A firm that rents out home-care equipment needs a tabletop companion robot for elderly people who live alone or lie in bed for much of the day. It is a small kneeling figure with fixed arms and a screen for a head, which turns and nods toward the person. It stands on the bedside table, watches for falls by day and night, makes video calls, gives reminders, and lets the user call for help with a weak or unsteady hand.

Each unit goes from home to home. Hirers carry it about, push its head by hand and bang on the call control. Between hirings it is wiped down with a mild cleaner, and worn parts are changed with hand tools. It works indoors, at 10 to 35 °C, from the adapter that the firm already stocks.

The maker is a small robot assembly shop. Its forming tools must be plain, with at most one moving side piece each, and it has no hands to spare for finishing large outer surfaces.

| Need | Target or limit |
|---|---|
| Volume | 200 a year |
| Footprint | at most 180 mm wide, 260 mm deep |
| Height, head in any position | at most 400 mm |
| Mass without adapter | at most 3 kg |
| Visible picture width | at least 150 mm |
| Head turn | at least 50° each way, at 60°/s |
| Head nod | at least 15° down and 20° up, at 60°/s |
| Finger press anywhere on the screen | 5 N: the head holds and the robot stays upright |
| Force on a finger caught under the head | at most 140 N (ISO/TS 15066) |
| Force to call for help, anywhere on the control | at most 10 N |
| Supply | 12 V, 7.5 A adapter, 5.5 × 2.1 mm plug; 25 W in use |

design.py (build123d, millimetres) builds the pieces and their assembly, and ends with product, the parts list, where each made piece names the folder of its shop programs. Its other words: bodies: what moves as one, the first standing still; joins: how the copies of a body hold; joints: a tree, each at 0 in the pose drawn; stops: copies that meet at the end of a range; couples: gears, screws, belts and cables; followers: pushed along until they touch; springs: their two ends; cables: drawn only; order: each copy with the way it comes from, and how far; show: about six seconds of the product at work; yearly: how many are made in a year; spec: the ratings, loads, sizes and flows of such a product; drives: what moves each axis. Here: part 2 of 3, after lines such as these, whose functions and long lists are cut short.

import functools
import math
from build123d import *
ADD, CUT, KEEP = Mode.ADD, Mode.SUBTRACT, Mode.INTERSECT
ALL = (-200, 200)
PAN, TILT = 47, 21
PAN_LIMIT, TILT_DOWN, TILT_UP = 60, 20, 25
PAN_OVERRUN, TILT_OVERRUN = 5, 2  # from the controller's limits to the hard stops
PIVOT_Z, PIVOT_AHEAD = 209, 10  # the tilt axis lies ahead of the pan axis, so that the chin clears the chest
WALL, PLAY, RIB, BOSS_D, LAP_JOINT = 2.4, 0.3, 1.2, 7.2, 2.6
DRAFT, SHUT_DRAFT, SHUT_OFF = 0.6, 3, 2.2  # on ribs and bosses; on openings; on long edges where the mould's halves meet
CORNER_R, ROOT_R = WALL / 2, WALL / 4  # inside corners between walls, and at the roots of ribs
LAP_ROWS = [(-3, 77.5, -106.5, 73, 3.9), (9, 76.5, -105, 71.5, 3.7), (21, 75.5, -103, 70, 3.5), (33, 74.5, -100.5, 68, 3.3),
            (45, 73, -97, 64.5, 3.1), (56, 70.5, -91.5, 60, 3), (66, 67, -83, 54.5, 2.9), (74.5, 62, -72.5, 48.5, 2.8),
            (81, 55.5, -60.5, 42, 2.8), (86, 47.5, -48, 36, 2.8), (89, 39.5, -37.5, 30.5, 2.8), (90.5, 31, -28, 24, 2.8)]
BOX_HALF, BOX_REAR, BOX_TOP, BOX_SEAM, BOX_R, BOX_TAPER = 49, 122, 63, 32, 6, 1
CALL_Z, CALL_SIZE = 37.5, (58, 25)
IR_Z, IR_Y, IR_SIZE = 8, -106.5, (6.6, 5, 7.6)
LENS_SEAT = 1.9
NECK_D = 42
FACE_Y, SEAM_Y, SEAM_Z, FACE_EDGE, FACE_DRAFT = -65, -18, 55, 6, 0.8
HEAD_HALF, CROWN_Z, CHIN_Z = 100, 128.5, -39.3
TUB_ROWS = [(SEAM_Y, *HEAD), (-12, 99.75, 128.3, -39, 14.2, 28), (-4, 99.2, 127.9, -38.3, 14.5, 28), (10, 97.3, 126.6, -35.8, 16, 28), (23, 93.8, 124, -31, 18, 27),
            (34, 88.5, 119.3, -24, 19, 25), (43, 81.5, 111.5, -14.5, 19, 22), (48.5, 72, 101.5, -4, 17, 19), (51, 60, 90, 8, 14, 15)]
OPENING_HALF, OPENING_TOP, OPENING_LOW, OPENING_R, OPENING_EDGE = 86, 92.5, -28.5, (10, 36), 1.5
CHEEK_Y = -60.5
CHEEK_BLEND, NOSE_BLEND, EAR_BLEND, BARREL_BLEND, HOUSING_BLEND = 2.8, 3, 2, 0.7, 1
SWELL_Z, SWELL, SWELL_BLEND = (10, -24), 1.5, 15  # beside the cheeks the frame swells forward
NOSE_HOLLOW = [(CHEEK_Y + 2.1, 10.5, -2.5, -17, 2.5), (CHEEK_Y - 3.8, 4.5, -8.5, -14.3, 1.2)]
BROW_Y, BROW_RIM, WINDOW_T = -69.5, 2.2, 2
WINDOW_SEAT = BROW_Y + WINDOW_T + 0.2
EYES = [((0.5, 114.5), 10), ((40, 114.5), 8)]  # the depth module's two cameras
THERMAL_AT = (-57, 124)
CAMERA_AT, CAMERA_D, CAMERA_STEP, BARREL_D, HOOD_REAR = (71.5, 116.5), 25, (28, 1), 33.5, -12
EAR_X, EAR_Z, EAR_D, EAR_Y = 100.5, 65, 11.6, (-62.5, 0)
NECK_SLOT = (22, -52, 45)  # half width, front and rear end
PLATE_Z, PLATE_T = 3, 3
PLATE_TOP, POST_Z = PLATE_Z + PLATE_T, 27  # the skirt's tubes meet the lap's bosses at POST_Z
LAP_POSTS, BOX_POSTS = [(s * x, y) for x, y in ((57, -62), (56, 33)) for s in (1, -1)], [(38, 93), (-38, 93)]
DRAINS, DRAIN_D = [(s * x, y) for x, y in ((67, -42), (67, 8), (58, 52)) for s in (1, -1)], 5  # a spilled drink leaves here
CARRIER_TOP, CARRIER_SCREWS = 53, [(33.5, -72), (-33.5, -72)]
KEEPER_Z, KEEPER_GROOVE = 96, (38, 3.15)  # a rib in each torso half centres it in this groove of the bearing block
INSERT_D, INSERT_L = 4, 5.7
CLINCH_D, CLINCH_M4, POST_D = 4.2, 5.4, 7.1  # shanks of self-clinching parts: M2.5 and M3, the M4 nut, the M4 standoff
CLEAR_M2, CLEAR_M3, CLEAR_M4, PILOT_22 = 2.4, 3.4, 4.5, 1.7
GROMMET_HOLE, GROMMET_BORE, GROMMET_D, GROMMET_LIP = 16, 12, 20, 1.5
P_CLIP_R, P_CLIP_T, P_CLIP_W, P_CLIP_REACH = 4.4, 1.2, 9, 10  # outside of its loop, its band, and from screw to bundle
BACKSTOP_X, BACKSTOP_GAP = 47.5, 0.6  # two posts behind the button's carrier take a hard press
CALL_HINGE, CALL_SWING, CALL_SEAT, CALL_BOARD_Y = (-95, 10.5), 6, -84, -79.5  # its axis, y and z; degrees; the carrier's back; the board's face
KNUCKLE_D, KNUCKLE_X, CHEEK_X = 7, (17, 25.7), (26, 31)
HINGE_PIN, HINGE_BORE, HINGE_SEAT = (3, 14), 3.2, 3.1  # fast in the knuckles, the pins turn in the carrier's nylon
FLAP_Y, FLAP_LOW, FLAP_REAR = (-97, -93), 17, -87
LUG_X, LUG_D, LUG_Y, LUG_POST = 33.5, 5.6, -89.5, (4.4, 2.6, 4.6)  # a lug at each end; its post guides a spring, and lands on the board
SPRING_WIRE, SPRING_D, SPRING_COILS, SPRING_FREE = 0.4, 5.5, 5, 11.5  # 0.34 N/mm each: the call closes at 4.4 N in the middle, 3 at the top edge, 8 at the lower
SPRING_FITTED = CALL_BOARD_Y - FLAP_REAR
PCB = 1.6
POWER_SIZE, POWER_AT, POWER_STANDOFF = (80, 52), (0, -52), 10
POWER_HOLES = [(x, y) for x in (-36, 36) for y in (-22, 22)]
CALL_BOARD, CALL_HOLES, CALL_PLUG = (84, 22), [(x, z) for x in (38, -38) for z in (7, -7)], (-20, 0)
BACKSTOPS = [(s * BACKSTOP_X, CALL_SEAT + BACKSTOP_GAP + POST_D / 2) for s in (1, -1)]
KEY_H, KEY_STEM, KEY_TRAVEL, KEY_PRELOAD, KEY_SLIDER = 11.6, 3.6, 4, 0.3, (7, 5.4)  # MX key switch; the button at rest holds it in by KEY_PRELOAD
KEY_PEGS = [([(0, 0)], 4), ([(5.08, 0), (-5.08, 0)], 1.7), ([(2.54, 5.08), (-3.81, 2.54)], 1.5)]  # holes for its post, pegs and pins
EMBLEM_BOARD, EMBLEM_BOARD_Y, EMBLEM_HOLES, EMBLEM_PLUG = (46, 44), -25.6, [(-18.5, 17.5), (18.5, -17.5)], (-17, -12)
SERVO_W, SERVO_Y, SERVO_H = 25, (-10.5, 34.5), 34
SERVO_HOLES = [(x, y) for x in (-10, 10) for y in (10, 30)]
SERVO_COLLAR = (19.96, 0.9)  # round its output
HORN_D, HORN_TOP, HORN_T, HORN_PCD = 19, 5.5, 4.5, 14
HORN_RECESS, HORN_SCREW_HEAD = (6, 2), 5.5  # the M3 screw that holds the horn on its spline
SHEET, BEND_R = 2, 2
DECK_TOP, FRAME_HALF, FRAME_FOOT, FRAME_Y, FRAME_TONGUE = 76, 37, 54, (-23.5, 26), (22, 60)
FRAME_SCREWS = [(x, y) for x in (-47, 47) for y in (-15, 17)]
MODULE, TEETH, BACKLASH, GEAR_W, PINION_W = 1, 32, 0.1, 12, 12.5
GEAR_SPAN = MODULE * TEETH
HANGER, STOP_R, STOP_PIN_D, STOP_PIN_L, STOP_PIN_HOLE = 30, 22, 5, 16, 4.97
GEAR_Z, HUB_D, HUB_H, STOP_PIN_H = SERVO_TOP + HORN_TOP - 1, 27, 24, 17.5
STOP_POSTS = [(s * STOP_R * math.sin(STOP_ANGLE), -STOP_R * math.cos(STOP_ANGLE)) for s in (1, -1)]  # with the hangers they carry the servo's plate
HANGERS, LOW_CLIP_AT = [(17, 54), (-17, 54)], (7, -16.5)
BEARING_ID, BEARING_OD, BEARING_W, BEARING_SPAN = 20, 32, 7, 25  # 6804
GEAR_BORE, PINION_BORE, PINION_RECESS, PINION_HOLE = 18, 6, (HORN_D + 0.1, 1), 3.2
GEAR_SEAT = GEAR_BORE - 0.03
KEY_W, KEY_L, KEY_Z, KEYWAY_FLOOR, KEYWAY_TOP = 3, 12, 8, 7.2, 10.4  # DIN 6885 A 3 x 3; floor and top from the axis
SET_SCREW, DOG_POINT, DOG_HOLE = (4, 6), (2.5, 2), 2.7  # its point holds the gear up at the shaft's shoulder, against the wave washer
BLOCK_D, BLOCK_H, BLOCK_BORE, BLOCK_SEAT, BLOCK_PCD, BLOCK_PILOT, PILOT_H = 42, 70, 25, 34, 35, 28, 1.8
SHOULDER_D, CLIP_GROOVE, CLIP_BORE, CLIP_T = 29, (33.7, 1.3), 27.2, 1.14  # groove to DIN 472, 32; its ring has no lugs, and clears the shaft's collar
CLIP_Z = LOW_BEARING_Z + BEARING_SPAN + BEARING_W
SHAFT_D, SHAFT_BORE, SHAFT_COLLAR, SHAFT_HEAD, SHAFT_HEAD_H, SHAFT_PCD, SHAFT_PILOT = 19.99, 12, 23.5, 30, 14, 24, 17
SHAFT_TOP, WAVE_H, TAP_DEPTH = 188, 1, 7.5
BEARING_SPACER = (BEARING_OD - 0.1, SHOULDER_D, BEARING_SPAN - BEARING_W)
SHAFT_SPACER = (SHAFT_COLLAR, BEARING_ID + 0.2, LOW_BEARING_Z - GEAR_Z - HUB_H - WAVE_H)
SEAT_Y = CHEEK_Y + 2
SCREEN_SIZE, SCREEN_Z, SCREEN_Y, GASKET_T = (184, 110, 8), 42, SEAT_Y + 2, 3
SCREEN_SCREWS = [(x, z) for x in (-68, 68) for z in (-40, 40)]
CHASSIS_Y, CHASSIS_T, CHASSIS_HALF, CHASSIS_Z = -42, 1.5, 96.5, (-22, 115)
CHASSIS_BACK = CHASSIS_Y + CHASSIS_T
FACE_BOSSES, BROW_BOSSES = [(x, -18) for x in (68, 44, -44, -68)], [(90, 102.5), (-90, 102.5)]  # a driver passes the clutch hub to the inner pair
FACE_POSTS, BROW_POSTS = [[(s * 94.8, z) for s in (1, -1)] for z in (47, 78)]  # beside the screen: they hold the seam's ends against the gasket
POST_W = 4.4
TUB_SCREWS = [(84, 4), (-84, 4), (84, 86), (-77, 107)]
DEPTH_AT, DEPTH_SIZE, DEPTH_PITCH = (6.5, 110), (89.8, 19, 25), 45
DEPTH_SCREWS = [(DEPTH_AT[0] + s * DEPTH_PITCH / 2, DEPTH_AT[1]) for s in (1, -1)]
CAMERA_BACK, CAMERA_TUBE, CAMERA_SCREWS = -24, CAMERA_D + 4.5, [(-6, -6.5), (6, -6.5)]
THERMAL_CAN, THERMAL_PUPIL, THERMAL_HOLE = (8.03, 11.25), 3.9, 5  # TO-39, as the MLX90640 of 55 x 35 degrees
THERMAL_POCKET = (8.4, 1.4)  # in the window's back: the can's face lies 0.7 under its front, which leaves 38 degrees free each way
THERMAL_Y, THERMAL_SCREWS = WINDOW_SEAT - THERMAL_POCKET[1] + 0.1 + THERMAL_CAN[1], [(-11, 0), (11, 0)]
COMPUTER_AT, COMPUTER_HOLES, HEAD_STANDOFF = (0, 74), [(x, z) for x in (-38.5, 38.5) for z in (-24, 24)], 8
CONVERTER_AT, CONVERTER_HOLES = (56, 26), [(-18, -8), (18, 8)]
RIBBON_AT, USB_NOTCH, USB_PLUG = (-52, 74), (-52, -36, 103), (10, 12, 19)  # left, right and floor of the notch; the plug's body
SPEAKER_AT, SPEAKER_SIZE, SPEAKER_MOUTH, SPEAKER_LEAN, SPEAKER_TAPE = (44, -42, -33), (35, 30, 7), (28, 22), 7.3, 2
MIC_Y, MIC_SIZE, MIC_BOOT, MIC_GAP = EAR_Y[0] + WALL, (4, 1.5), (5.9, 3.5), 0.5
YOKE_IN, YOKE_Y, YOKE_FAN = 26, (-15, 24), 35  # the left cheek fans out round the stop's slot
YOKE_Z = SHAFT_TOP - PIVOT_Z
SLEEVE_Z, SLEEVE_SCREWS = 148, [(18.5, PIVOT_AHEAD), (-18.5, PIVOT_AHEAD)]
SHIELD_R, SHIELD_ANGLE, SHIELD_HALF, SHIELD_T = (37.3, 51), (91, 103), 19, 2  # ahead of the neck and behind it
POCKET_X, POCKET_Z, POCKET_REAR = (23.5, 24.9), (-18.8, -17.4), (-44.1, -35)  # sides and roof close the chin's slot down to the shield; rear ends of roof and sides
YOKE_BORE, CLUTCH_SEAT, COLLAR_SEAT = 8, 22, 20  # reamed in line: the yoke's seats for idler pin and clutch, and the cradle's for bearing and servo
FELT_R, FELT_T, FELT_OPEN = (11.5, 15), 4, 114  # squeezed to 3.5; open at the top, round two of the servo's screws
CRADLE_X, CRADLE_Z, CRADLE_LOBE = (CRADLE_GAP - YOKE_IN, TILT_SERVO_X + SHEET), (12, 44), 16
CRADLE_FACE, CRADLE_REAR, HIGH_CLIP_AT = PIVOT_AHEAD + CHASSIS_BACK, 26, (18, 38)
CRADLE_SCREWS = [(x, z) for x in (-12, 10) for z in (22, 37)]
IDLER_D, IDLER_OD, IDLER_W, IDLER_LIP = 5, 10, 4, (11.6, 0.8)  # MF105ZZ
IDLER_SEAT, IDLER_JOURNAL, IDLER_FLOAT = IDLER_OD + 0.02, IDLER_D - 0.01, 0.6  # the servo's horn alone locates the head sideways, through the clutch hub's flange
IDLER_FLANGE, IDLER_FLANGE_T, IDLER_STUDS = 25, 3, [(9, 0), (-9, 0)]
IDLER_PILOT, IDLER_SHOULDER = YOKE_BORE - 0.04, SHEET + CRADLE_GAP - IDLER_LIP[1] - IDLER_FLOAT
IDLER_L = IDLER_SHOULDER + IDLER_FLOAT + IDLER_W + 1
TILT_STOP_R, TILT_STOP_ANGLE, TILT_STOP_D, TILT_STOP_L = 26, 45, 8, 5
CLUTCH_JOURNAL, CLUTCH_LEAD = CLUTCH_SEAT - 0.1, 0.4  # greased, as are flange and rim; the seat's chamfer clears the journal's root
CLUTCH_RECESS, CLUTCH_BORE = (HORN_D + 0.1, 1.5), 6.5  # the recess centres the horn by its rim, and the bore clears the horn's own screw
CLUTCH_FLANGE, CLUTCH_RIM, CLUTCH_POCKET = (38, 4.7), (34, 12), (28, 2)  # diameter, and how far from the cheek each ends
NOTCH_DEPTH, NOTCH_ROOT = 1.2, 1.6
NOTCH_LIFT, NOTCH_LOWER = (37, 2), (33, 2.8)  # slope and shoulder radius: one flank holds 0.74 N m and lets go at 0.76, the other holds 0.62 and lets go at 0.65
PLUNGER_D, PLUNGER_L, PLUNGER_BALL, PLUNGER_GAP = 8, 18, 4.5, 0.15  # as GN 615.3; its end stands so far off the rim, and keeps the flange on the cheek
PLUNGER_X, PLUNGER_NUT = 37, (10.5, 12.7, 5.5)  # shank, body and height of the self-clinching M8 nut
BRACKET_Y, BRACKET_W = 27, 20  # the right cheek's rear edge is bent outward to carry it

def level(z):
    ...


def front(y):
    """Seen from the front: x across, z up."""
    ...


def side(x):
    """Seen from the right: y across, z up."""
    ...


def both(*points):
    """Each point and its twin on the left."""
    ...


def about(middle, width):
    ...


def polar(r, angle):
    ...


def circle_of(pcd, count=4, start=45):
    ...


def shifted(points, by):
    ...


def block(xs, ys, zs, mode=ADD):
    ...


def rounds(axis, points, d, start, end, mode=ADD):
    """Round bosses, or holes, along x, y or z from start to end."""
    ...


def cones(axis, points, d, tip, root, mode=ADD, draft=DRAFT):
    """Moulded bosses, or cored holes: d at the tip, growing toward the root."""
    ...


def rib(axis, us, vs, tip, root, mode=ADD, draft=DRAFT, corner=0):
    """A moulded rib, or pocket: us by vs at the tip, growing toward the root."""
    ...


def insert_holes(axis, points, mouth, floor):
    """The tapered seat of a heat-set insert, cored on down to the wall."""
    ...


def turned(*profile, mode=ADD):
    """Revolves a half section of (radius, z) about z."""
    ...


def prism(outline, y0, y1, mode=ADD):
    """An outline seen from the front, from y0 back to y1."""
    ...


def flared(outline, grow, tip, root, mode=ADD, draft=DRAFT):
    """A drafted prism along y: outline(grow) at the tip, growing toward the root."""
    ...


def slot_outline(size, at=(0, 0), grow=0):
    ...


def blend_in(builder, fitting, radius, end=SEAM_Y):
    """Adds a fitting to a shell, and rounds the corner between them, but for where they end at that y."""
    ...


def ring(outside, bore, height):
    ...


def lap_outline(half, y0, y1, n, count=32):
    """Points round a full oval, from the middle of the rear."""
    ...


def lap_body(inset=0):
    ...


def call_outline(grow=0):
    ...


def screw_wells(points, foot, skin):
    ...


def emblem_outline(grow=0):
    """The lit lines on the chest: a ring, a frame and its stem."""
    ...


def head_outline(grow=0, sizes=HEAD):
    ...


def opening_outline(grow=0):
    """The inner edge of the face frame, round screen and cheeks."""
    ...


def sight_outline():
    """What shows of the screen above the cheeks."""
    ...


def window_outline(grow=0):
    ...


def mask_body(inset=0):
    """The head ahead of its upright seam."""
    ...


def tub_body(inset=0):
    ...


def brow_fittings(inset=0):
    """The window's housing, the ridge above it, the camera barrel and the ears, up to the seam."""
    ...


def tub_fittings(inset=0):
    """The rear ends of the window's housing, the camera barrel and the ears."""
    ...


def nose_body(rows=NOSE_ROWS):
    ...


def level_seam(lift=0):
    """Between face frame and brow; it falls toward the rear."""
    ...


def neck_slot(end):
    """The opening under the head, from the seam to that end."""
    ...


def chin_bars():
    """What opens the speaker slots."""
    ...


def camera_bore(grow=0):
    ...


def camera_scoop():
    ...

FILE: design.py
# ---------------------------------------------------------------- mouldings of the head
@functools.cache
def mask_shell():
    """Face frame and brow as one, before the level seam parts them."""
    with BuildPart() as room:
        add(mask_body(WALL))
        flared(opening_outline, 2.2, SEAT_Y, FACE_Y - SWELL, CUT, SHUT_DRAFT)  # leaves the screen's seat
        fillet([e for e in room.edges(Select.NEW) if e.bounding_box().max.Y < SEAT_Y - 1], CORNER_R)
    behind_window, behind_ridge, *tubes = brow_fittings(WALL)
    with BuildPart() as bay:  # for the sensors
        add([behind_window, behind_ridge])
        fillet(bay.faces().sort_by(Axis.Y)[0].edges(), CORNER_R)
    with BuildPart() as mask:
        add(mask_body())
        flared(opening_outline, 0, CHEEK_Y, FACE_Y - SWELL - 1, CUT, SHUT_DRAFT)
        fillet([e for e in mask.edges(Select.NEW) if e.bounding_box().max.Y < FACE_Y + 0.1], OPENING_EDGE)
        fillet(mask.edges().filter_by_position(Axis.Y, CHEEK_Y - 0.01, CHEEK_Y + 0.01), CHEEK_BLEND)
        blend_in(mask, nose_body(), NOSE_BLEND)
        housing, ridge, ears, barrel = brow_fittings()
        for fitting, radius in ((ears, EAR_BLEND), (housing, HOUSING_BLEND), (barrel, BARREL_BLEND)):
            blend_in(mask, fitting, radius)
        add(ridge)
        for hollow in (room.part, bay.part, *tubes):
            add(hollow, mode=CUT)
        prism(sight_outline(), FACE_Y, SEAT_Y + 1, CUT)
        prism(head_outline(0.1 - WALL / 2), SEAM_Y - LAP_JOINT - 0.2, SEAM_Y + 1, CUT)  # rebate for the tub
        block(ALL, (SEAM_Y - PLAY, 50), ALL, CUT)
    return mask.part


def post_pilots(points):
    """Straight as far as the screw goes, and cored on down to the wall."""
    rounds("y", points, PILOT_22, CHASSIS_Y - 6, CHASSIS_Y, CUT)
    cones("y", points, PILOT_22 - 0.3, SEAT_Y - 2, CHASSIS_Y - 6, CUT)


def side_posts(points):
    """Posts against the side walls, for tapping screws."""
    for x, z in points:
        rib("y", (x - math.copysign(POST_W / 2, x), math.copysign(HEAD_HALF, x)), about(z, POST_W), CHASSIS_Y, FACE_Y)


def make_face_frame():
    """The frame's lower part, with cheeks, nose and chin."""
    rail = SPEAKER_AT[0] + SPEAKER_SIZE[0] / 2
    with BuildPart() as seats:  # flat, for the speakers' gaskets
        for place in SPEAKERS:
            with Locations(place * Pos(-math.copysign(0.5, place.position.X), -2, -1)):  # from the pocket's side to the rail
                Box(SPEAKER_SIZE[0] + 3.4, SPEAKER_SIZE[1] + 8, 2)
        add(mask_body(WALL - 0.4), mode=KEEP)
    with BuildPart() as rails:  # for the speakers
        for s in (1, -1):
            rib("y", (s * (rail + PLAY), s * (rail + PLAY + RIB)), (CHIN_Z, SPEAKER_AT[2] + 7), SPEAKER_AT[1] + SPEAKER_SIZE[1] / 2, FACE_Y)
        add(mask_body(WALL - 0.4), mode=KEEP)
        prism(opening_outline(1), FACE_Y - 1, SEAT_Y - 0.5, CUT)
    with BuildPart() as fittings:  # bosses, and the pocket over the neck's slot
        cones("y", FACE_BOSSES, BOSS_D, CHASSIS_Y, FACE_Y)
        side_posts(FACE_POSTS)
        rib("y", about(0, sum(POCKET_X)), POCKET_Z, POCKET_REAR[0], FACE_Y)
        for s in (1, -1):
            rib("y", [s * x for x in POCKET_X], (CHIN_Z, POCKET_Z[1] + 0.2), POCKET_REAR[1], FACE_Y)
        add(mask_body(WALL - 0.4), mode=KEEP)
        prism(opening_outline(1), FACE_Y - 1, SEAT_Y - 0.5, CUT)
        insert_holes("y", FACE_BOSSES, CHASSIS_Y, SEAT_Y + 0.2)
        post_pilots(FACE_POSTS)
    with BuildPart() as face:
        add(mask_shell())
        split(bisect_by=level_seam(), keep=Keep.BOTTOM)
        add([nose_body(NOSE_HOLLOW), neck_slot(NECK_SLOT[1])], mode=CUT)
        blend_in(face, fittings.part, ROOT_R, CHASSIS_Y)
        add([seats.part, rails.part])
        add(chin_bars(), mode=CUT)
    return face.part


def make_brow():
    """The frame's upper part, with the sensor window's housing, the camera barrel and the ears."""
    thermal_screws = shifted(THERMAL_SCREWS, THERMAL_AT)
    with BuildPart() as fittings:  # the camera's tube, and bosses
        cones("y", [CAMERA_AT], CAMERA_TUBE, CAMERA_BACK + WALL, FACE_Y)
        cones("y", BROW_BOSSES, BOSS_D, CHASSIS_Y, BROW_Y)
        insert_holes("y", BROW_BOSSES, CHASSIS_Y, FACE_Y + WALL)
        side_posts(BROW_POSTS)
        post_pilots(BROW_POSTS)
        add(mask_body(WALL - 0.4) + brow_fittings(WALL - 0.4)[0], mode=KEEP)
    with BuildPart() as brow:
        add(mask_shell())
        split(bisect_by=level_seam(PLAY), keep=Keep.TOP)
        add(fittings.part)
        add(camera_bore(), mode=CUT)
        add(camera_scoop(), mode=CUT)
        tube = brow.faces().sort_by_distance((CAMERA_AT[0], CHASSIS_Y, CAMERA_AT[1] - CAMERA_TUBE / 2))[0]
        fillet([e for e in tube.edges() if e.center().Y < CAMERA_BACK], CORNER_R)
        flared(window_outline, 0.15, WINDOW_SEAT, BROW_Y - 1, CUT, SHUT_DRAFT)
        rounds("y", both((EAR_X, EAR_Z)), 2.5, EAR_Y[0] - 1, MIC_Y + 0.5, CUT)
        rounds("y", shifted(CAMERA_SCREWS, CAMERA_AT), CLEAR_M2, CAMERA_BACK, CAMERA_BACK + WALL, CUT)
        rounds("y", shifted([(0, -1)], CAMERA_AT), 6.5, CAMERA_BACK, CAMERA_BACK + WALL, CUT)
        prism(slot_outline(DEPTH_SIZE, DEPTH_AT, PLAY), WINDOW_SEAT - 1, WINDOW_SEAT + WALL + CORNER_R, CUT)
        cones("y", thermal_screws, 4.4, THERMAL_Y, WINDOW_SEAT + 1)
        rounds("y", thermal_screws, PILOT_22, THERMAL_Y - 7, THERMAL_Y, CUT)
        rounds("y", [THERMAL_AT], 9.8, WINDOW_SEAT - 1, THERMAL_Y, CUT)
    return brow.part


def make_tub():
    """The back of the head."""
    back = TUB_ROWS[-1][0]
    with BuildPart() as posts:  # reach forward to the chassis
        cones("y", TUB_SCREWS, 10.2, CHASSIS_BACK, back, draft=1)
        add(tub_body(WALL - 0.4), mode=KEEP)
        cones("y", TUB_SCREWS, 10.2, CHASSIS_BACK, SEAM_Y, draft=1)
    with BuildPart() as tub:
        add(tub_body())
        for fitting, radius in zip(tub_fittings(), (HOUSING_BLEND, BARREL_BLEND, EAR_BLEND)):
            blend_in(tub, fitting, radius)
        prism(head_outline(-0.1 - WALL / 2), SEAM_Y - LAP_JOINT, SEAM_Y)  # tongue
        for hollow in (tub_body(WALL), *tub_fittings(WALL), neck_slot(NECK_SLOT[2])):
            add(hollow, mode=CUT)
        add(posts.part)
        rounds("y", TUB_SCREWS, CLEAR_M3 + 0.2, CHASSIS_BACK, CHASSIS_BACK + WALL, CUT)
        add(screw_wells(TUB_SCREWS, CHASSIS_BACK, back), mode=CUT)
        with BuildSketch(front(back + 1)):  # the computer's warm air leaves here
            with Locations((0, 64)):
                with GridLocations(7.5, 0, 11, 1):
                    SlotOverall(34, 3, rotation=90)
        extrude(amount=WALL + 2, mode=CUT)
    return tub.part


# ---------------------------------------------------------------- small plastic pieces
def make_emblem_lens():
    with BuildPart() as lens:
        extrude(emblem_outline(), amount=LENS_SEAT + 0.3, dir=(0, 0, 1))
    return lens.part


def make_call_button():
    """A cap on a flap, with two knuckles below. All but its face is."""
    z, (root, tip, long) = CALL_HINGE[1], LUG_POST
    with BuildPart() as hollow:
        prism(call_outline(-WALL), -120, CALL_BOARD_Y)
        add(lap_body(WALL - 0.8), mode=KEEP)
    with BuildPart() as button:
        prism(call_outline(), -120, FLAP_REAR)
        add(lap_body(-0.8), mode=KEEP)
        block(about(0, 2 * KNUCKLE_X[1]), FLAP_Y, (FLAP_LOW, CALL_Z - 7.5))
        prism(slot_outline((2 * LUG_X + LUG_D, LUG_D), (0, CALL_Z)), LUG_Y, FLAP_REAR)
        add(hollow.part, mode=CUT)
        for s in (1, -1):
            knuckle = [s * x for x in KNUCKLE_X]
            block(knuckle, FLAP_Y, (z, FLAP_LOW))
            rounds("x", [CALL_HINGE], KNUCKLE_D, *knuckle)
            rounds("x", [CALL_HINGE], HINGE_SEAT, *knuckle, CUT)
        cones("y", both((LUG_X, CALL_Z)), tip, FLAP_REAR + long, FLAP_REAR, draft=math.degrees(math.atan((root - tip) / 2 / long)))
        rounds("y", [(0, CALL_Z)], 6, -99, CALL_BOARD_Y - KEY_H - KEY_STEM + KEY_PRELOAD)  # bears on the MX stem
    return button.part


def make_button_carrier():
    """Carries the call button's hinge behind the lap's opening, and holds its board."""
    screws, (y, z), half = shifted(CALL_HOLES, (0, CALL_Z)), CALL_HINGE, CALL_BOARD[0] / 2
    with BuildPart() as carrier:
        block(about(0, 2 * BACKSTOP_X + 2), (CALL_SEAT - 3.5, CALL_SEAT), (CALL_Z - 10, CALL_Z + 4))  # its ends slide down in front of the backstops
        chamfer(carrier.edges().group_by(Axis.Z)[0].sort_by(Axis.Y)[-1], 1)
        block((-half, half), (-110, CALL_SEAT), (CALL_Z - 10.5, CALL_Z + 10.5))
        block(about(0, 76), (-110, CALL_SEAT), (CALL_Z, CARRIER_TOP))
        block(about(0, 2 * CHEEK_X[0]), (-110, CALL_SEAT), (CALL_Z, CARRIER_TOP + 3))
        for s in (1, -1):
            block([s * x for x in CHEEK_X], (y - KNUCKLE_D / 2, y + 6), (z - KNUCKLE_D / 2, CALL_Z))
        rounds("y", screws, 6, CALL_SEAT, CALL_BOARD_Y)
        add(lap_body(WALL + 1.2), mode=KEEP)
        for x, behind in CARRIER_SCREWS:
            block(about(x, 9), (CALL_SEAT - 1, behind), (CARRIER_TOP - WALL, CARRIER_TOP))
            rounds("z", [(x, behind)], BOSS_D + 3.4, CARRIER_TOP - WALL, CARRIER_TOP + 2)  # a half ring behind the lap's boss locates it
            rounds("z", [(x, behind)], BOSS_D + 0.2, CARRIER_TOP, CARRIER_TOP + 2, CUT)
            block(about(x, 12), (behind - 6, behind), (CARRIER_TOP, CARRIER_TOP + 2), CUT)
        rounds("z", CARRIER_SCREWS, CLEAR_M3 + 0.4, CARRIER_TOP - WALL, CARRIER_TOP, CUT)
        prism(call_outline(1), -120, CALL_SEAT, CUT)
        block(about(0, 2 * CHEEK_X[0]), (-120, CALL_SEAT), (0, CALL_Z), CUT)
        prism(slot_outline((2 * LUG_X + LUG_D, LUG_D), (0, CALL_Z - 0.5), 1), LUG_Y, CALL_BOARD_Y, CUT)  # its floor is the button's rest
        rounds("y", screws, PILOT_22, CALL_BOARD_Y - 6, CALL_BOARD_Y, CUT)
        rounds("x", [CALL_HINGE], HINGE_BORE, -CHEEK_X[1], CHEEK_X[1], CUT)
    return carrier.part


def make_button_spring():
    return ring(SPRING_D, SPRING_D - 2 * SPRING_WIRE, SPRING_FITTED)


def make_sensor_window():
    """It passes the depth module's infrared projector, and is open in front of the cameras and the thermal sensor."""
    with BuildPart() as window:
        with BuildSketch():
            add(window_outline())
            for at, d in EYES + [(THERMAL_AT, THERMAL_HOLE)]:
                with Locations(at):
                    Circle(d / 2, mode=CUT)
        extrude(amount=WINDOW_T)
        rounds("z", [THERMAL_AT], THERMAL_POCKET[0], 0, THERMAL_POCKET[1], CUT)
    return window.part


def shield_outline(inset):
    near, far = (r - inset for r in SHIELD_R)
    start, corner, end = polar(near, -90 - SHIELD_ANGLE[0]), (math.sqrt(far ** 2 - near ** 2), -near), polar(far, SHIELD_ANGLE[1] - 90)
    with BuildSketch(mode=Mode.PRIVATE) as outline:
        with BuildLine():
            RadiusArc(start, (0, -near), -near)
            Line((0, -near), corner)
            RadiusArc(corner, end, -far)
            Polyline(end, (0, 0), start)
        make_face()
    return outline.sketch


def make_neck_sleeve():
    """The neck, and the curved shield that closes the slot under the head. Origin on the tilt axis."""
    with BuildPart() as sleeve:
        with BuildSketch(side(0)):
            add(shield_outline(0))
            add(shield_outline(SHIELD_T), mode=CUT)
        extrude(amount=SHIELD_HALF, both=True)
        rounds("z", [(0, PIVOT_AHEAD)], NECK_D, SLEEVE_Z - PIVOT_Z, YOKE_Z)
        rounds("z", [(0, PIVOT_AHEAD)], NECK_D - 2 * WALL, SLEEVE_Z - PIVOT_Z, YOKE_Z, CUT)
        for x, y in SLEEVE_SCREWS:  # lugs
            block((x - math.copysign(2.7, x), x + math.copysign(1.5, x)), about(y, 6), (YOKE_Z - 10, YOKE_Z))
        rounds("z", SLEEVE_SCREWS, PILOT_22, YOKE_Z - 6, YOKE_Z, CUT)
    return sleeve.part


# ---------------------------------------------------------------- sheet metal
def bent_section(*corners, t=SHEET):
    """A strip through these mid-thickness corners, bent at each."""
    with BuildSketch(mode=Mode.PRIVATE) as section:
        with BuildLine() as path:
            FilletPolyline(*corners, radius=BEND_R + t / 2)
        trace(path.line, line_width=t)
    return section.sketch


def make_base_plate():
    """Carries the frame, and comes off from below with the power board; its weight keeps the robot upright."""
    rim, tail = lap_outline(*LAP_ROWS[1][1:]), BOX_HALF - WALL - PLAY
    with BuildPart() as plate:
        with BuildSketch():
            with BuildLine():
                for k in range(0, len(rim), 2):
                    ThreePointArc(rim[k], rim[k + 1], rim[(k + 2) % len(rim)])
            make_face()
            with Locations((0, (BOX_REAR - WALL - PLAY) / 2)):
                RectangleRounded(2 * tail, BOX_REAR - WALL - PLAY, 4)
        extrude(amount=PLATE_T, dir=(0, 0, 1))
        for points, d in ((LAP_POSTS + BOX_POSTS + FRAME_SCREWS, CLEAR_M3 + 0.4), (BACKSTOPS, POST_D), (shifted(POWER_HOLES, POWER_AT), CLINCH_D), (DRAINS, DRAIN_D)):
            rounds("z", points, d, 0, PLATE_T, CUT)
    return plate.part


def make_torso_frame():
    """A hat section: its feet stand on the base plate, its deck carries the pan joint."""
    foot, deck, leg = PLATE_TOP + SHEET / 2, DECK_TOP - SHEET / 2, FRAME_HALF - SHEET / 2
    with BuildPart() as frame:
        prism(bent_section((-FRAME_FOOT, foot), (-leg, foot), (-leg, deck), (leg, deck), (leg, foot), (FRAME_FOOT, foot)), *FRAME_Y)
        with BuildSketch(level(DECK_TOP - SHEET)):
            with Locations((0, FRAME_TONGUE[1] / 2)):
                RectangleRounded(2 * FRAME_TONGUE[0], FRAME_TONGUE[1], 4)
        extrude(amount=SHEET)
        with BuildSketch(side(0)):
            with Locations((sum(FRAME_Y) / 2, (foot + deck) / 2)):
                RectangleRounded(24, 32, 6)
        extrude(amount=FRAME_HALF, both=True, mode=CUT)
        rounds("z", FRAME_SCREWS, CLINCH_D, PLATE_TOP, PLATE_TOP + SHEET, CUT)
        for points, d in (([(0, 0)], BLOCK_PILOT + 0.2), (circle_of(BLOCK_PCD), CLEAR_M3), (HANGERS, CLINCH_D), (STOP_POSTS, POST_D)):
            rounds("z", points, d, DECK_TOP - SHEET, DECK_TOP, CUT)
    return frame.part


def make_servo_plate():
    """The play of its screws in their holes sets the gears' mesh."""
    with BuildPart() as plate:
        with BuildSketch():
            with Locations((0, 22.5)):
                RectangleRounded(56, 91, 5)
        extrude(amount=SHEET)
        for points, d in (([(0, 0)], GROMMET_HOLE), ([(0, GEAR_SPAN)], COLLAR_SEAT + 0.5), (shifted(SERVO_HOLES, (0, GEAR_SPAN)), CLEAR_M2 - 0.1),
                          (HANGERS, CLEAR_M3 - 0.1), (STOP_POSTS, CLEAR_M4 - 0.2), ([LOW_CLIP_AT], CLINCH_D)):
            rounds("z", points, d, 0, SHEET, CUT)
    return plate.part

def make_yoke():
    """Open upward: the right cheek takes the clutch, the left the idler pin and the stop's slot. Origin on the tilt axis."""
    x, base, outer, (ahead, behind) = YOKE_IN + SHEET / 2, YOKE_Z + SHEET / 2, YOKE_IN + SHEET, YOKE_Y
    knee = YOKE_Z + 2 * SHEET + BEND_R
    web, half = BRACKET_Y + SHEET / 2, BRACKET_W / 2
    cheeks = {1: [((behind, half), 0), ((-ahead - 3, -ahead), 10), ((ahead, -ahead), 10)],
              -1: [((YOKE_FAN, knee + YOKE_FAN - behind), 6), ((YOKE_FAN, YOKE_FAN), 30), ((-2, YOKE_FAN), 6), ((ahead, 8), 10)]}
    overrun = TILT_OVERRUN - math.degrees(PLAY / TILT_STOP_R)
    with BuildPart() as yoke:
        prism(bent_section((-x, knee), (-x, base), (x, base), (x, knee)), *YOKE_Y)
        for s, corners in cheeks.items():
            with BuildSketch(side(s * x)) as cheek:
                Polygon((ahead, knee), (behind, knee), *[p for p, _ in corners], align=None)
                for p, r in corners:
                    if r:
                        fillet(cheek.vertices().sort_by_distance(p)[0], r)
            extrude(amount=SHEET / 2, both=True)
        extrude(bent_section((x, behind), (x, web), (PLUNGER_X + half, web)), amount=half, both=True)
        fillet(yoke.edges().filter_by(Axis.Y).group_by(Axis.X)[-1], 4)
        rounds("y", [(PLUNGER_X, 0)], PLUNGER_NUT[0], BRACKET_Y, BRACKET_Y + SHEET, CUT)
        with BuildSketch(side(-outer)):
            with BuildLine() as swing:
                CenterArc((0, 0), TILT_STOP_R, TILT_STOP_ANGLE - TILT_UP - overrun, TILT_UP + TILT_DOWN + 2 * overrun)
            SlotArc(swing.edge(), TILT_STOP_D + 2 * PLAY)
        extrude(amount=SHEET, mode=CUT)
        for points, d in (([(0, 0)], YOKE_BORE), (IDLER_STUDS, 3)):
            rounds("x", points, d, -outer, -YOKE_IN, CUT)
        rounds("x", [(0, 0)], CLUTCH_SEAT, YOKE_IN, outer, CUT)
        chamfer(yoke.edges().filter_by(lambda e: e.is_closed).filter_by_position(Axis.X, outer, outer), CLUTCH_LEAD)
        for points, d in (([(0, PIVOT_AHEAD)], SHAFT_PILOT + 0.2), (shifted(circle_of(SHAFT_PCD), (0, PIVOT_AHEAD)), CLEAR_M3), (SLEEVE_SCREWS, CLEAR_M2 + 0.1)):
            rounds("z", points, d, YOKE_Z, YOKE_Z + SHEET, CUT)
    return yoke.part


def make_cradle():
    """Holds the tilt servo, the idler bearing and the stop to the head's chassis. Origin on the tilt axis."""
    (left, right), face, rear, (low, top), r = CRADLE_X, CRADLE_FACE, CRADLE_REAR, CRADLE_Z, CRADLE_LOBE
    web, heel, root, cheeks = face + SHEET / 2, polar(r, -45), -r - 8, (left + SHEET / 2, right - SHEET / 2)
    with BuildPart() as cradle:
        extrude(level(low) * bent_section((cheeks[0], root), (cheeks[0], web), (cheeks[1], web), (cheeks[1], root)), amount=top - low, dir=(0, 0, 1))
        for x in cheeks:
            with BuildSketch(side(x)) as flank:
                with BuildLine():
                    Polyline(heel, (rear, rear - 2 * heel[0]), (rear, top), (root, top), (root, low), (-r, low - 8), (-r, 0))
                    ThreePointArc((-r, 0), (0, -r), heel)
                make_face()
                fillet(flank.vertices().group_by(Axis.X)[-1], 5)
            extrude(amount=SHEET / 2, both=True)
        rounds("y", CRADLE_SCREWS, CLEAR_M3, face, face + SHEET, CUT)
        for points, d in (([(0, 0)], COLLAR_SEAT), (SERVO_HOLES, CLEAR_M2), ([HIGH_CLIP_AT], CLEAR_M3)):
            rounds("x", points, d, right - SHEET, right, CUT)
        for points, d in (([(0, 0)], IDLER_SEAT), ([polar(TILT_STOP_R, TILT_STOP_ANGLE)], CLINCH_M4)):
            rounds("x", points, d, left, left + SHEET, CUT)
    return cradle.part


def head_standoffs():
    return shifted(COMPUTER_HOLES, COMPUTER_AT) + shifted(CONVERTER_HOLES, CONVERTER_AT)


def make_chassis():
    """The plate behind the screen that carries all that is in the head. It lies flat: y is the head's z."""
    half, (low, top) = CHASSIS_HALF, CHASSIS_Z
    shield, pocket, (left, right, floor) = SHIELD_HALF + 2, POCKET_X[1] + 0.8, USB_NOTCH
    near, far = FACE_BOSSES[1][0] + 4.5, FACE_BOSSES[0][0] - 4.5  # the speakers' high ends pass between them
    foot = [(shield, 16), (shield, POCKET_Z[1] + 1.2), (pocket, POCKET_Z[1] + 1.2), (pocket, low),
            (near, low), (near, low + 6), (far, low + 6), (far, low), (78, low), (half, -5), (half, 105)]
    head = [(91, 107.5), (86.5, 107), (82, 98), (52, 98), (52, top), (right, top), (right, floor), (left, floor), (left, top), (-84, top)]
    with BuildPart() as chassis:
        with BuildSketch() as outline:
            Polygon(*foot, *head, *[(-x, z) for x, z in foot[::-1]], align=None)
            fillet(outline.vertices(), 2)
            for at, size in ((RIBBON_AT, (8, 30)), ((-54, 27), (44, 28))):
                with Locations(at):
                    RectangleRounded(*size, 3, mode=CUT)
            with Locations(*[(x + math.copysign(3, x), z) for x, z in FACE_POSTS + BROW_POSTS]):
                SlotCenterToCenter(6.6, CLEAR_M2 + 0.2, mode=CUT)
        extrude(amount=CHASSIS_T)
        rounds("z", FACE_BOSSES + BROW_BOSSES, CLEAR_M3 + 0.4, 0, CHASSIS_T, CUT)
        rounds("z", DEPTH_SCREWS + shifted(SCREEN_SCREWS, (0, SCREEN_Z)), CLEAR_M3 + 0.2, 0, CHASSIS_T, CUT)
        rounds("z", CRADLE_SCREWS + TUB_SCREWS + head_standoffs(), CLINCH_D, 0, CHASSIS_T, CUT)
    return chassis.part


def make_screen_gasket():
    with BuildPart() as gasket:
        with BuildSketch():
            RectangleRounded(SCREEN_SIZE[0] - 1, SCREEN_SIZE[1] - 1, 2)
            RectangleRounded(SCREEN_SIZE[0] - 11, SCREEN_SIZE[1] - 9, 6, mode=CUT)
        extrude(amount=GASKET_T)
    return gasket.part


def make_speaker_gasket():
    """Sticks on both sides: it seals the speaker's mouth to the chin's slots."""
    with BuildPart() as gasket:
        with BuildSketch():
            RectangleRounded(*SPEAKER_SIZE[:2], 2)
            RectangleRounded(*SPEAKER_MOUTH, 4, mode=CUT)
        extrude(amount=SPEAKER_TAPE)
    return gasket.part


def make_friction_washer():
    with BuildPart() as washer:
        with BuildSketch():
            Circle(FELT_R[1])
            Circle(FELT_R[0], mode=CUT)
            Polygon((0, 0), polar(3 * FELT_R[1], 90 - FELT_OPEN / 2), polar(3 * FELT_R[1], 90 + FELT_OPEN / 2), align=None, mode=CUT)
        extrude(amount=FELT_T)
    return washer.part


# ---------------------------------------------------------------- turned pieces and gears
def block_profile():
    r, bore, seat, groove = BLOCK_D / 2, BLOCK_BORE / 2, BEARING_OD / 2, CLIP_GROOVE[0] / 2
    clip, pilot, relief = CLIP_Z - DECK_TOP, BLOCK_PILOT / 2, SHOULDER_D / 2
    low, high = about(KEEPER_Z - DECK_TOP, KEEPER_GROOVE[1])
    outside = [(pilot - 0.3, -PILOT_H), (pilot, 0.3 - PILOT_H), (pilot, 0), (r - 0.5, 0), (r, 0.5),
               (r, low), (KEEPER_GROOVE[0] / 2, low), (KEEPER_GROOVE[0] / 2, high), (r, high), (r, BLOCK_H - 0.5), (r - 0.5, BLOCK_H)]
    inside = [(seat + 0.5, BLOCK_H), (seat, BLOCK_H - 0.5), (seat, clip + CLIP_GROOVE[1]), (groove, clip + CLIP_GROOVE[1]), (groove, clip), (seat, clip),
              (seat, BLOCK_SEAT), (relief, BLOCK_SEAT), (relief, BLOCK_SEAT - 2), (bore, BLOCK_SEAT - 2), (bore, -PILOT_H)]
    return outside + inside


def make_bearing_block():
    with BuildPart() as housing:
        turned(*block_profile())
        rounds("z", circle_of(BLOCK_PCD), 3, 0, TAP_DEPTH, CUT)
        rounds("z", circle_of(BLOCK_PCD), 2.5, TAP_DEPTH, TAP_DEPTH + 2, CUT)
    return housing.part


def make_neck_shaft():
    """Hollow, for the head's cables; z = 0 at its lower end."""
    seat, r, bore, collar, head, pilot = (d / 2 for d in (GEAR_SEAT, SHAFT_D, SHAFT_BORE, SHAFT_COLLAR, SHAFT_HEAD, SHAFT_PILOT))
    shoulder, top = CLIP_Z - GEAR_Z, SHAFT_TOP - GEAR_Z
    with BuildPart() as shaft:
        turned((bore + 0.5, 0), (seat - 0.5, 0), (seat, 0.5), (seat, HUB_H), (r - 0.3, HUB_H), (r, HUB_H + 0.3),
               (r, shoulder), (collar, shoulder), (collar, top - SHAFT_HEAD_H), (head - 0.5, top - SHAFT_HEAD_H),
               (head, top - SHAFT_HEAD_H + 0.5), (head, top), (pilot, top), (pilot, top + PILOT_H - 0.3), (pilot - 0.3, top + PILOT_H),
               (bore + 0.5, top + PILOT_H), (bore, top + PILOT_H - 0.5), (bore, 0.5))
        rounds("z", circle_of(SHAFT_PCD), 3, top - TAP_DEPTH, top, CUT)
        rounds("z", circle_of(SHAFT_PCD), 2.5, top - TAP_DEPTH - 2, top - TAP_DEPTH, CUT)
        rounds("y", [(0, STOP_PIN_H)], DOG_HOLE, 0, r, CUT)
        with BuildSketch(side(KEYWAY_FLOOR)):
            with Locations((0, KEY_Z)):
                SlotOverall(KEY_L + 0.2, KEY_W, rotation=90)
        extrude(amount=KEY_W, mode=CUT)
    return shaft.part


def make_bearing_spacer():
    return ring(*BEARING_SPACER)


def make_shaft_spacer():
    return ring(*SHAFT_SPACER)


def make_idler_pin():
    """z = 0 is the face that lies on the yoke's cheek."""
    step, end, r, pilot = IDLER_SHOULDER, IDLER_L, IDLER_JOURNAL / 2, IDLER_PILOT / 2
    with BuildPart() as pin:
        turned((0, -IDLER_FLANGE_T), (IDLER_FLANGE / 2, -IDLER_FLANGE_T), (IDLER_FLANGE / 2, 0), (pilot, 0), (pilot, step - 0.3),
               (pilot - 0.3, step), (r, step), (r, end - 0.5), (r - 0.5, end), (0, end))
        rounds("z", IDLER_STUDS, CLEAR_M3, -IDLER_FLANGE_T, 0, CUT)
    return pin.part


def clutch_track():
    """The hub's rim with its notch; the seated ball lies on +x."""
    (steep, steep_r), (shallow, shallow_r), ball = NOTCH_LIFT, NOTCH_LOWER, PLUNGER_BALL / 2
    seat = Vector(CLUTCH_RIM[0] / 2 - NOTCH_DEPTH + ball, 0)
    root = seat - polar(ball / math.cos(math.radians(steep + shallow) / 2), (steep - shallow) / 2)
    with BuildSketch(mode=Mode.PRIVATE) as track:
        Circle(CLUTCH_RIM[0] / 2)
        Polygon(root, root + polar(8, steep - 90), root + polar(8, 90 - shallow), align=None, mode=CUT)
        for corner, r in zip(track.vertices().sort_by(Axis.Y), (steep_r, NOTCH_ROOT, shallow_r)):
            fillet(track.vertices().sort_by_distance(corner)[0], r)
    return track.sketch


def make_clutch_hub():
    """z = 0 is the face that lies on the yoke's cheek; the horn bears on the floor of the recess, flush with the cheek's other side."""
    (flange, thick), (_, long), (pocket, floor), (recess, deep) = CLUTCH_FLANGE, CLUTCH_RIM, CLUTCH_POCKET, CLUTCH_RECESS
    r, nose = CLUTCH_JOURNAL / 2, -SHEET - deep
    with BuildPart() as hub:
        turned((0, -SHEET), (recess / 2, -SHEET), (recess / 2, nose + 0.3), (recess / 2 + 0.3, nose), (r - 0.3, nose), (r, nose + 0.3), (r, 0),
               (flange / 2, 0), (flange / 2, thick), (0, thick))
        extrude(level(thick) * clutch_track(), amount=long - thick, dir=(0, 0, 1))
        rounds("z", [(0, 0)], pocket, floor, long, CUT)
        rounds("z", [(0, 0)], CLUTCH_BORE, -SHEET, floor, CUT)
        rounds("z", circle_of(HORN_PCD), CLEAR_M3, -SHEET, floor, CUT)
    return hub.part


@functools.cache
def gear_outline():
    """Involute teeth of 20 degrees, one of them on +x."""
    pitch = MODULE * TEETH / 2
    base, tip, root = pitch * math.cos(math.radians(20)), pitch + MODULE, pitch - 1.25 * MODULE
    involute = lambda r: math.tan(math.acos(base / r)) - math.acos(base / r)
    half = lambda r: math.degrees((math.pi * MODULE / 2 - BACKLASH) / (2 * pitch) + involute(pitch) - involute(max(r, base)))
    radii = [base + (tip - base) * k / 4 for k in range(5)]
    with BuildSketch(mode=Mode.PRIVATE) as teeth:
        with BuildLine():
            for k in range(TEETH):
                a = 360 * k / TEETH
                for s in (1, -1):
                    Line(polar(root, a + s * half(root)), polar(base, a + s * half(base)))
                    Spline(*[polar(r, a + s * half(r)) for r in radii])
                RadiusArc(polar(tip, a + half(tip)), polar(tip, a - half(tip)), tip)
                RadiusArc(polar(root, a + 360 / TEETH - half(root)), polar(root, a + half(root)), root)
        make_face()
    return teeth.sketch


def make_neck_gear():
    with BuildPart() as gear:
        extrude(gear_outline(), amount=GEAR_W, dir=(0, 0, 1))
        rounds("z", [(0, 0)], HUB_D, GEAR_W, HUB_H)
        r = GEAR_BORE / 2
        turned((0, 0), (r, 0), (r, HUB_H - 0.3), (r + 0.3, HUB_H), (0, HUB_H), mode=CUT)
        block((0, KEYWAY_TOP), about(0, KEY_W), (0, HUB_H), CUT)
        rounds("y", [(0, STOP_PIN_H)], STOP_PIN_HOLE, -HUB_D, 0, CUT)
        rounds("y", [(0, STOP_PIN_H)], SET_SCREW[0], 0, HUB_D, CUT)
    return gear.part


def make_pinion():
    with BuildPart() as pinion:
        extrude(gear_outline(), amount=PINION_W, dir=(0, 0, 1))
        rounds("z", [(0, 0)], PINION_RECESS[0], 0, PINION_RECESS[1], CUT)  # centres it on the horn
        rounds("z", [(0, 0)], PINION_BORE, 0, PINION_W, CUT)
        rounds("z", circle_of(HORN_PCD), PINION_HOLE, 0, PINION_W, CUT)
    return pinion.part


# ---------------------------------------------------------------- bare circuit boards
def bare_board(size, holes=(), d=3.2):
    with BuildPart(mode=Mode.PRIVATE) as board:
        with BuildSketch():
            RectangleRounded(*size, 2)
        extrude(amount=PCB)
        if holes:
            rounds("z", holes, d, 0, PCB, CUT)
    return board.part


def make_power_board():
    return bare_board(POWER_SIZE, POWER_HOLES)


def make_call_board():
    with BuildPart() as board:
        add(bare_board(CALL_BOARD, CALL_HOLES, 2.7))
        for points, d in KEY_PEGS:
            rounds("z", points, d, 0, PCB, CUT)
    return board.part


def make_emblem_board():
    return bare_board(EMBLEM_BOARD, EMBLEM_HOLES, 2.7)


# ---------------------------------------------------------------- bought units; those of the head face +z
def make_servo():
    with BuildPart() as case:
        with BuildSketch():
            with Locations((0, sum(SERVO_Y) / 2)):
                RectangleRounded(SERVO_W, SERVO_Y[1] - SERVO_Y[0], 2)
        extrude(amount=-SERVO_H)
        rounds("z", [(0, 0)], SERVO_COLLAR[0], 0, SERVO_COLLAR[1])
        chamfer(case.edges().group_by(Axis.Z)[-1], 0.3)
        rounds("z", [(0, 0)], 6.1, -4, SERVO_COLLAR[1], CUT)
        rounds("z", SERVO_HOLES, 2, -6, 0, CUT)
        for x in (-5.5, 5.5):  # two keyed bus sockets
            block((x - 5, x + 5), (SERVO_Y[1] - 4, SERVO_Y[1]), (-29.5, -24.5), CUT)
    return case.part


def make_horn():
    """With the screw in its middle."""
    recess, floor = HORN_RECESS[0] / 2, HORN_TOP - HORN_RECESS[1]
    with BuildPart() as horn:
        turned((0, -3.9), (3, -3.9), (3, HORN_TOP - HORN_T), (HORN_D / 2, HORN_TOP - HORN_T), (HORN_D / 2, HORN_TOP - 0.3), (HORN_D / 2 - 0.3, HORN_TOP),
               (recess, HORN_TOP), (recess, floor), (0, floor))
        rounds("z", circle_of(HORN_PCD), 3, 0, HORN_TOP, CUT)
        rounds("z", [(0, 0)], HORN_SCREW_HEAD, floor, HORN_TOP)
        for size in ((2.8, 0.7), (0.7, 2.8)):
            block(*[about(0, v) for v in size], (HORN_TOP - 1.3, HORN_TOP), CUT)
    return horn.part


def make_screen():
    with BuildPart() as screen:
        with BuildSketch():
            RectangleRounded(*SCREEN_SIZE[:2], 2)
        extrude(amount=-SCREEN_SIZE[2])
        rounds("z", SCREEN_SCREWS, 6, SCREEN_Y - CHASSIS_Y, -SCREEN_SIZE[2])
        rounds("z", SCREEN_SCREWS, 3, SCREEN_Y - CHASSIS_Y, SCREEN_Y - CHASSIS_Y + 6, CUT)
    return screen.part


def make_depth_module():
    """With the right-angled plug of its lead, which passes back through the chassis."""
    (length, height, depth), (wide, high, long) = DEPTH_SIZE, USB_PLUG
    end = -length / 2 - 0.5
    with BuildPart() as module:
        extrude(slot_outline(DEPTH_SIZE), amount=depth, dir=(0, 0, 1))
        with Locations(*[(x, 0, 4) for x in range(-34, 35, 4) if abs(abs(x) - DEPTH_PITCH / 2) > 4]):
            Box(2.4, height, 8, mode=CUT)
        rounds("z", both((DEPTH_PITCH / 2, 0)), 3, 0, 4.25, CUT)
        for at, d in EYES + [((EYES[1][0][0] - 60, EYES[1][0][1]), 7)]:  # two cameras, and the projector 60 from the second
            lens = shifted([at], (-DEPTH_AT[0], -DEPTH_AT[1]))
            rounds("z", lens, d - 2, depth - 1.5, depth, CUT)
            rounds("z", lens, 3, depth - 1.5, depth - 0.7)
        block((end, end + 6.5), about(0, 8.25), about(12, 2.4))  # USB-C
        block((end - wide, end), about(0, high), (15.3 - long, 15.3))
    return module.part


def make_camera():
    r, length = CAMERA_D / 2, CAMERA_BACK - BROW_Y - CAMERA_STEP[1] - 0.3
    with BuildPart() as camera:
        turned((0, 0), (r, 0), (r, length - 0.5), (r - 0.5, length), (r - 2, length), (r - 2.5, length - 0.6), (4.5, length - 0.6), (3, length - 2), (0, length - 1.2))
        rounds("z", CAMERA_SCREWS, 2, 0, 5, CUT)
        block(about(0, 5.2), about(-1, 3), (0, 3), CUT)  # keyed socket for its lead
    return camera.part


def make_thermal_sensor():
    r, high, pupil = THERMAL_CAN[0] / 2, THERMAL_CAN[1], THERMAL_PUPIL / 2
    with BuildPart() as sensor:
        block((-14.5, 14.5), (-6.5, 5.5), (-PCB, 0))
        turned((0, 0), (4.65, 0), (4.65, 0.5), (r, 0.5), (r, high), (pupil, high), (pupil, high - 0.6), (0, high - 0.6))
        block((-5, 5), (-5.5, -1), (-PCB - 4.5, -PCB))
        rounds("z", THERMAL_SCREWS, CLEAR_M2, -PCB, 0, CUT)
    return sensor.part


def make_computer():
    """Parts and sockets on -z; it lies on its standoffs at z = 0."""
    with BuildPart() as computer:
        block((-42.5, 42.5), (-28, 28), (-PCB, 0))
        block((-18, 14), (-14, 14), (-6, -PCB))
        with Locations(*[(x, 0, -11) for x in range(-17, 14, 5)]):
            Box(1.4, 28, 10)
        for y in (-9, 9):  # USB
            block((26, 42.5), (y - 7, y + 7), (-9, -PCB))
        block((-39, -34), (-13, 13), (-4, -PCB))  # display
        for x in (-26, -13, 0, 13, 26):  # keyed sockets along both long edges
            for y in (-24, 24):
                block((x - 4.5, x + 4.5), (y - 2.3, y + 2.3), (-7.5, -PCB))
        rounds("z", COMPUTER_HOLES, 2.8, -PCB, 0, CUT)
    return computer.part


def make_converter():
    with BuildPart() as converter:
        block((-22, 22), (-12, 12), (-PCB, 0))
        block((-5, 5), (-5, 5), (-8, -PCB))
        rounds("z", [(-9, 6), (9, -6)], 6.3, -9, -PCB)
        block((-21, -15), (0, 8), (-8.5, -PCB))
        block((15, 21), (-8, 0), (-8.5, -PCB))
        rounds("z", CONVERTER_HOLES, 2.8, -PCB, 0, CUT)
    return converter.part


def make_speaker():
    """In a closed box; its mouth is at z = 0."""
    with BuildPart() as speaker:
        with BuildSketch():
            RectangleRounded(*SPEAKER_SIZE[:2], 2)
        extrude(amount=SPEAKER_SIZE[2])
        with BuildSketch():
            RectangleRounded(SPEAKER_MOUTH[0] - 2, SPEAKER_MOUTH[1] - 2, 6)
        extrude(amount=1.2, taper=60, mode=CUT)
    return speaker.part


def make_microphone():
    with BuildPart() as capsule:
        rounds("z", [(0, 0)], MIC_SIZE[0], -MIC_SIZE[1], 0)
    return capsule.part


def make_microphone_boot():
    """Its rim seals round the ear's hole; the leads leave through its back."""
    r, bore, floor = MIC_BOOT[0] / 2, MIC_SIZE[0] / 2 - 0.03, -MIC_GAP - MIC_SIZE[1]
    with BuildPart() as boot:
        turned((1, -MIC_BOOT[1]), (r, -MIC_BOOT[1]), (r, 0), (bore, 0), (bore, floor), (1, floor))
    return boot.part


def make_antenna():
    with BuildPart() as foil:
        block((-20, 20), (-5, 5), (0, 0.4))
    return foil.part


def make_infrared_receiver():
    w, depth, h = IR_SIZE
    with BuildPart() as receiver:
        block((-w / 2, w / 2), (0, depth), (0, h))
        block((-2.3, 2.3), (0, 1.2), (1.2, h - 1.2), CUT)
        with Locations((0, 1.7, h / 2)):
            Sphere(2)
    return receiver.part


def make_power_switch():
    """The panel's face is at z = 0."""
    with BuildPart() as switch:
        turned((0, -18), (4.4, -18), (4.4, -9), (5, -9), (5, 0), (6, 0), (6, 0.6), (3, 0.6), (3, -4), (0, -4))
        for x in (-2.5, 2.5):
            block((x - 0.3, x + 0.3), (-1.4, 1.4), (-22, -18))
    return switch.part


def make_power_button():
    with BuildPart() as cap:
        turned((0, -2), (2.95, -2), (2.95, 2.6), (6, 2.6), (6, 5.5), (5.2, 6.3), (0, 6.6))
    return cap.part


def make_call_switch():
    with BuildPart() as switch:
        block((-7, 7), (-7, 7), (0, 5))
        with BuildSketch(level(5)):
            Rectangle(15.6, 15.6)
        extrude(amount=KEY_H - 5, taper=20)
        block(*[about(0, size + 0.2) for size in KEY_SLIDER], (3, KEY_H), CUT)
        for points, d in KEY_PEGS:
            rounds("z", points, d - 0.1, -3, 0)
    return switch.part


def make_call_stem():
    top = KEY_H - KEY_PRELOAD
    with BuildPart() as stem:
        block(*[about(0, size) for size in KEY_SLIDER], (top - 4, top))
        for width, height in ((4, 1.2), (1.2, 4)):
            block(about(0, width), about(0, height), (top, top + KEY_STEM))
    return stem.part


def make_jack():
    with BuildPart() as jack:
        turned((0, -13), (3.25, -13), (3.25, -8), (4, -8), (4, 0), (5, 0), (5, 2), (2.85, 2), (2.85, -7), (1.05, -7), (1.05, 0), (0, 0))
    return jack.part


# ---------------------------------------------------------------- standard parts
PAN_HEADS = {2: (4, 1.6), 2.2: (4.2, 1.8), 2.5: (5, 2.1), 3: (5.6, 2.4), 4: (8, 3.1)}


@functools.cache
def make_screw(d, length):
    """Pan head with a cross recess."""
    across, high = PAN_HEADS[d]
    tip = (0.2, 0.8 * d) if d == 2.2 else (0.38 * d, 0.12 * d)
    with BuildPart() as screw:
        turned((0, -length), (tip[0], -length), (d / 2, tip[1] - length), (d / 2, 0), (across / 2, 0), (across / 2, 0.45 * high), (0.29 * across, high), (0, high))
        for angle in (0, 90):
            with Locations(Pos(0, 0, high) * Rot(0, 0, angle)):
                Box(0.5 * across, 0.12 * across, 1.1 * high, mode=CUT)
    return screw.part


@functools.cache
def make_button_screw(length):
    """M3 button head with a hexagon socket."""
    with BuildPart() as screw:
        turned((0, -length), (1.15, -length), (1.5, 0.36 - length), (1.5, 0), (2.85, 0), (2.85, 0.3), (2.3, 1), (1.3, 1.65), (0, 1.65))
        with BuildSketch(level(1.65)):
            RegularPolygon(1, 6, major_radius=False)
        extrude(amount=-1.1, mode=CUT)
    return screw.part


def make_stud(d, length):
    with BuildPart() as stud:
        turned((0, 0), (d / 2, 0), (d / 2, length - 0.12 * d), (0.38 * d, length), (0, length))
    return stud.part


def make_nut(d, flats, height, collar=0):
    with BuildPart() as nut:
        with BuildSketch():
            RegularPolygon(flats / 2, 6, major_radius=False)
        extrude(amount=height)
        if collar:
            rounds("z", [(0, 0)], flats - 0.4, height, height + collar)
        rounds("z", [(0, 0)], d, 0, height + collar, CUT)
    return nut.part


def make_insert():
    with BuildPart() as insert:
        turned((1.5, 0), (INSERT_D / 2, 0), (INSERT_D / 2, -INSERT_L), (1.5, -INSERT_L))
    return insert.part


@functools.cache
def make_standoff(d, length):
    return ring(POST_D if d == 4 else CLINCH_D, d, length)


def make_clinch_nut(d, shank, body, height):
    with BuildPart() as nut:
        turned((d / 2, -0.9), (shank / 2, -0.9), (shank / 2, 0), (body / 2, 0), (body / 2, height), (d / 2, height))
    return nut.part


def make_p_clip():
    """Its screw is at the origin; the bundle runs along y."""
    with BuildPart() as clip:
        block((-P_CLIP_REACH, P_CLIP_W / 2), about(0, P_CLIP_W), (0, 2 * P_CLIP_T))
        for r, mode in ((P_CLIP_R, ADD), (P_CLIP_R - P_CLIP_T, CUT)):
            rounds("y", [(-P_CLIP_REACH, P_CLIP_R)], 2 * r, *about(0, P_CLIP_W), mode)
        rounds("z", [(0, 0)], CLEAR_M3, 0, 2 * P_CLIP_T, CUT)
    return clip.part


def make_grommet(panel):
    bore, hole, rim = GROMMET_BORE / 2, GROMMET_HOLE / 2, GROMMET_D / 2
    with BuildPart() as grommet:
        turned((bore, -GROMMET_LIP), (rim - 1, -GROMMET_LIP), (rim, 0), (hole, 0), (hole, panel), (rim, panel), (rim - 1, panel + GROMMET_LIP), (bore, panel + GROMMET_LIP))
    return grommet.part


def make_foot():
    with BuildPart() as foot:
        turned((0, 0), (6, 0), (5, -3), (0, -3))
    return foot.part


def make_idler_outer():
    with BuildPart() as outer:
        turned((3.4, 0), (IDLER_LIP[0] / 2, 0), (IDLER_LIP[0] / 2, IDLER_LIP[1]), (IDLER_OD / 2, IDLER_LIP[1]), (IDLER_OD / 2, IDLER_W), (3.4, IDLER_W))
    return outer.part


def make_circlip():
    """Two flat turns; between their ends lies one."""
    with BuildPart() as clip:
        add(ring(CLIP_GROOVE[0] - 0.05, CLIP_BORE, CLIP_T))
        block((-3, 3), (0, 20), (CLIP_T / 2, CLIP_T), CUT)
    return clip.part


def make_dowel(d, length):
    r, lead = d / 2, d / 10
    with BuildPart() as pin:
        turned((0, 0), (r - lead, 0), (r, lead), (r, length - lead), (r - lead, length), (0, length))
    return pin.part


def make_key():
    with BuildPart() as key:
        with BuildSketch():
            SlotOverall(KEY_L, KEY_W - 0.02, rotation=90)
        extrude(amount=KEY_W)
    return key.part


def make_set_screw():
    (d, length), (dog, long) = SET_SCREW, DOG_POINT
    with BuildPart() as screw:
        turned((0, -length), (dog / 2, -length), (dog / 2, long - length), (0.38 * d, long - length), (d / 2, long - length + 0.12 * d), (d / 2, 0), (0, 0))
        with BuildSketch():
            RegularPolygon(d / 4, 6, major_radius=False)
        extrude(amount=-1.5, mode=CUT)
    return screw.part


def make_plunger():
    """Its end is at z = 0; the ball stands out as far as it does in the notch."""
    r, ball = PLUNGER_D / 2, PLUNGER_BALL / 2
    with BuildPart() as plunger:
        turned((0, 0), (r - 0.8, 0), (r, 0.8), (r, PLUNGER_L - 0.8), (r - 0.8, PLUNGER_L), (0, PLUNGER_L))
        with Locations((0, 0, ball - PLUNGER_GAP - NOTCH_DEPTH)):
            Sphere(ball)
        with BuildSketch(level(PLUNGER_L)):
            RegularPolygon(r / 2, 6, major_radius=False)
        extrude(amount=-3, mode=CUT)
    return plunger.part


# ---------------------------------------------------------------- places
SHAFT = Rot(0, 0, PAN)
NECK = SHAFT * Pos(0, -PIVOT_AHEAD, PIVOT_Z)
PIVOT = NECK * Rot(-TILT, 0, 0)
SKULL = PIVOT * Pos(0, PIVOT_AHEAD, 0)
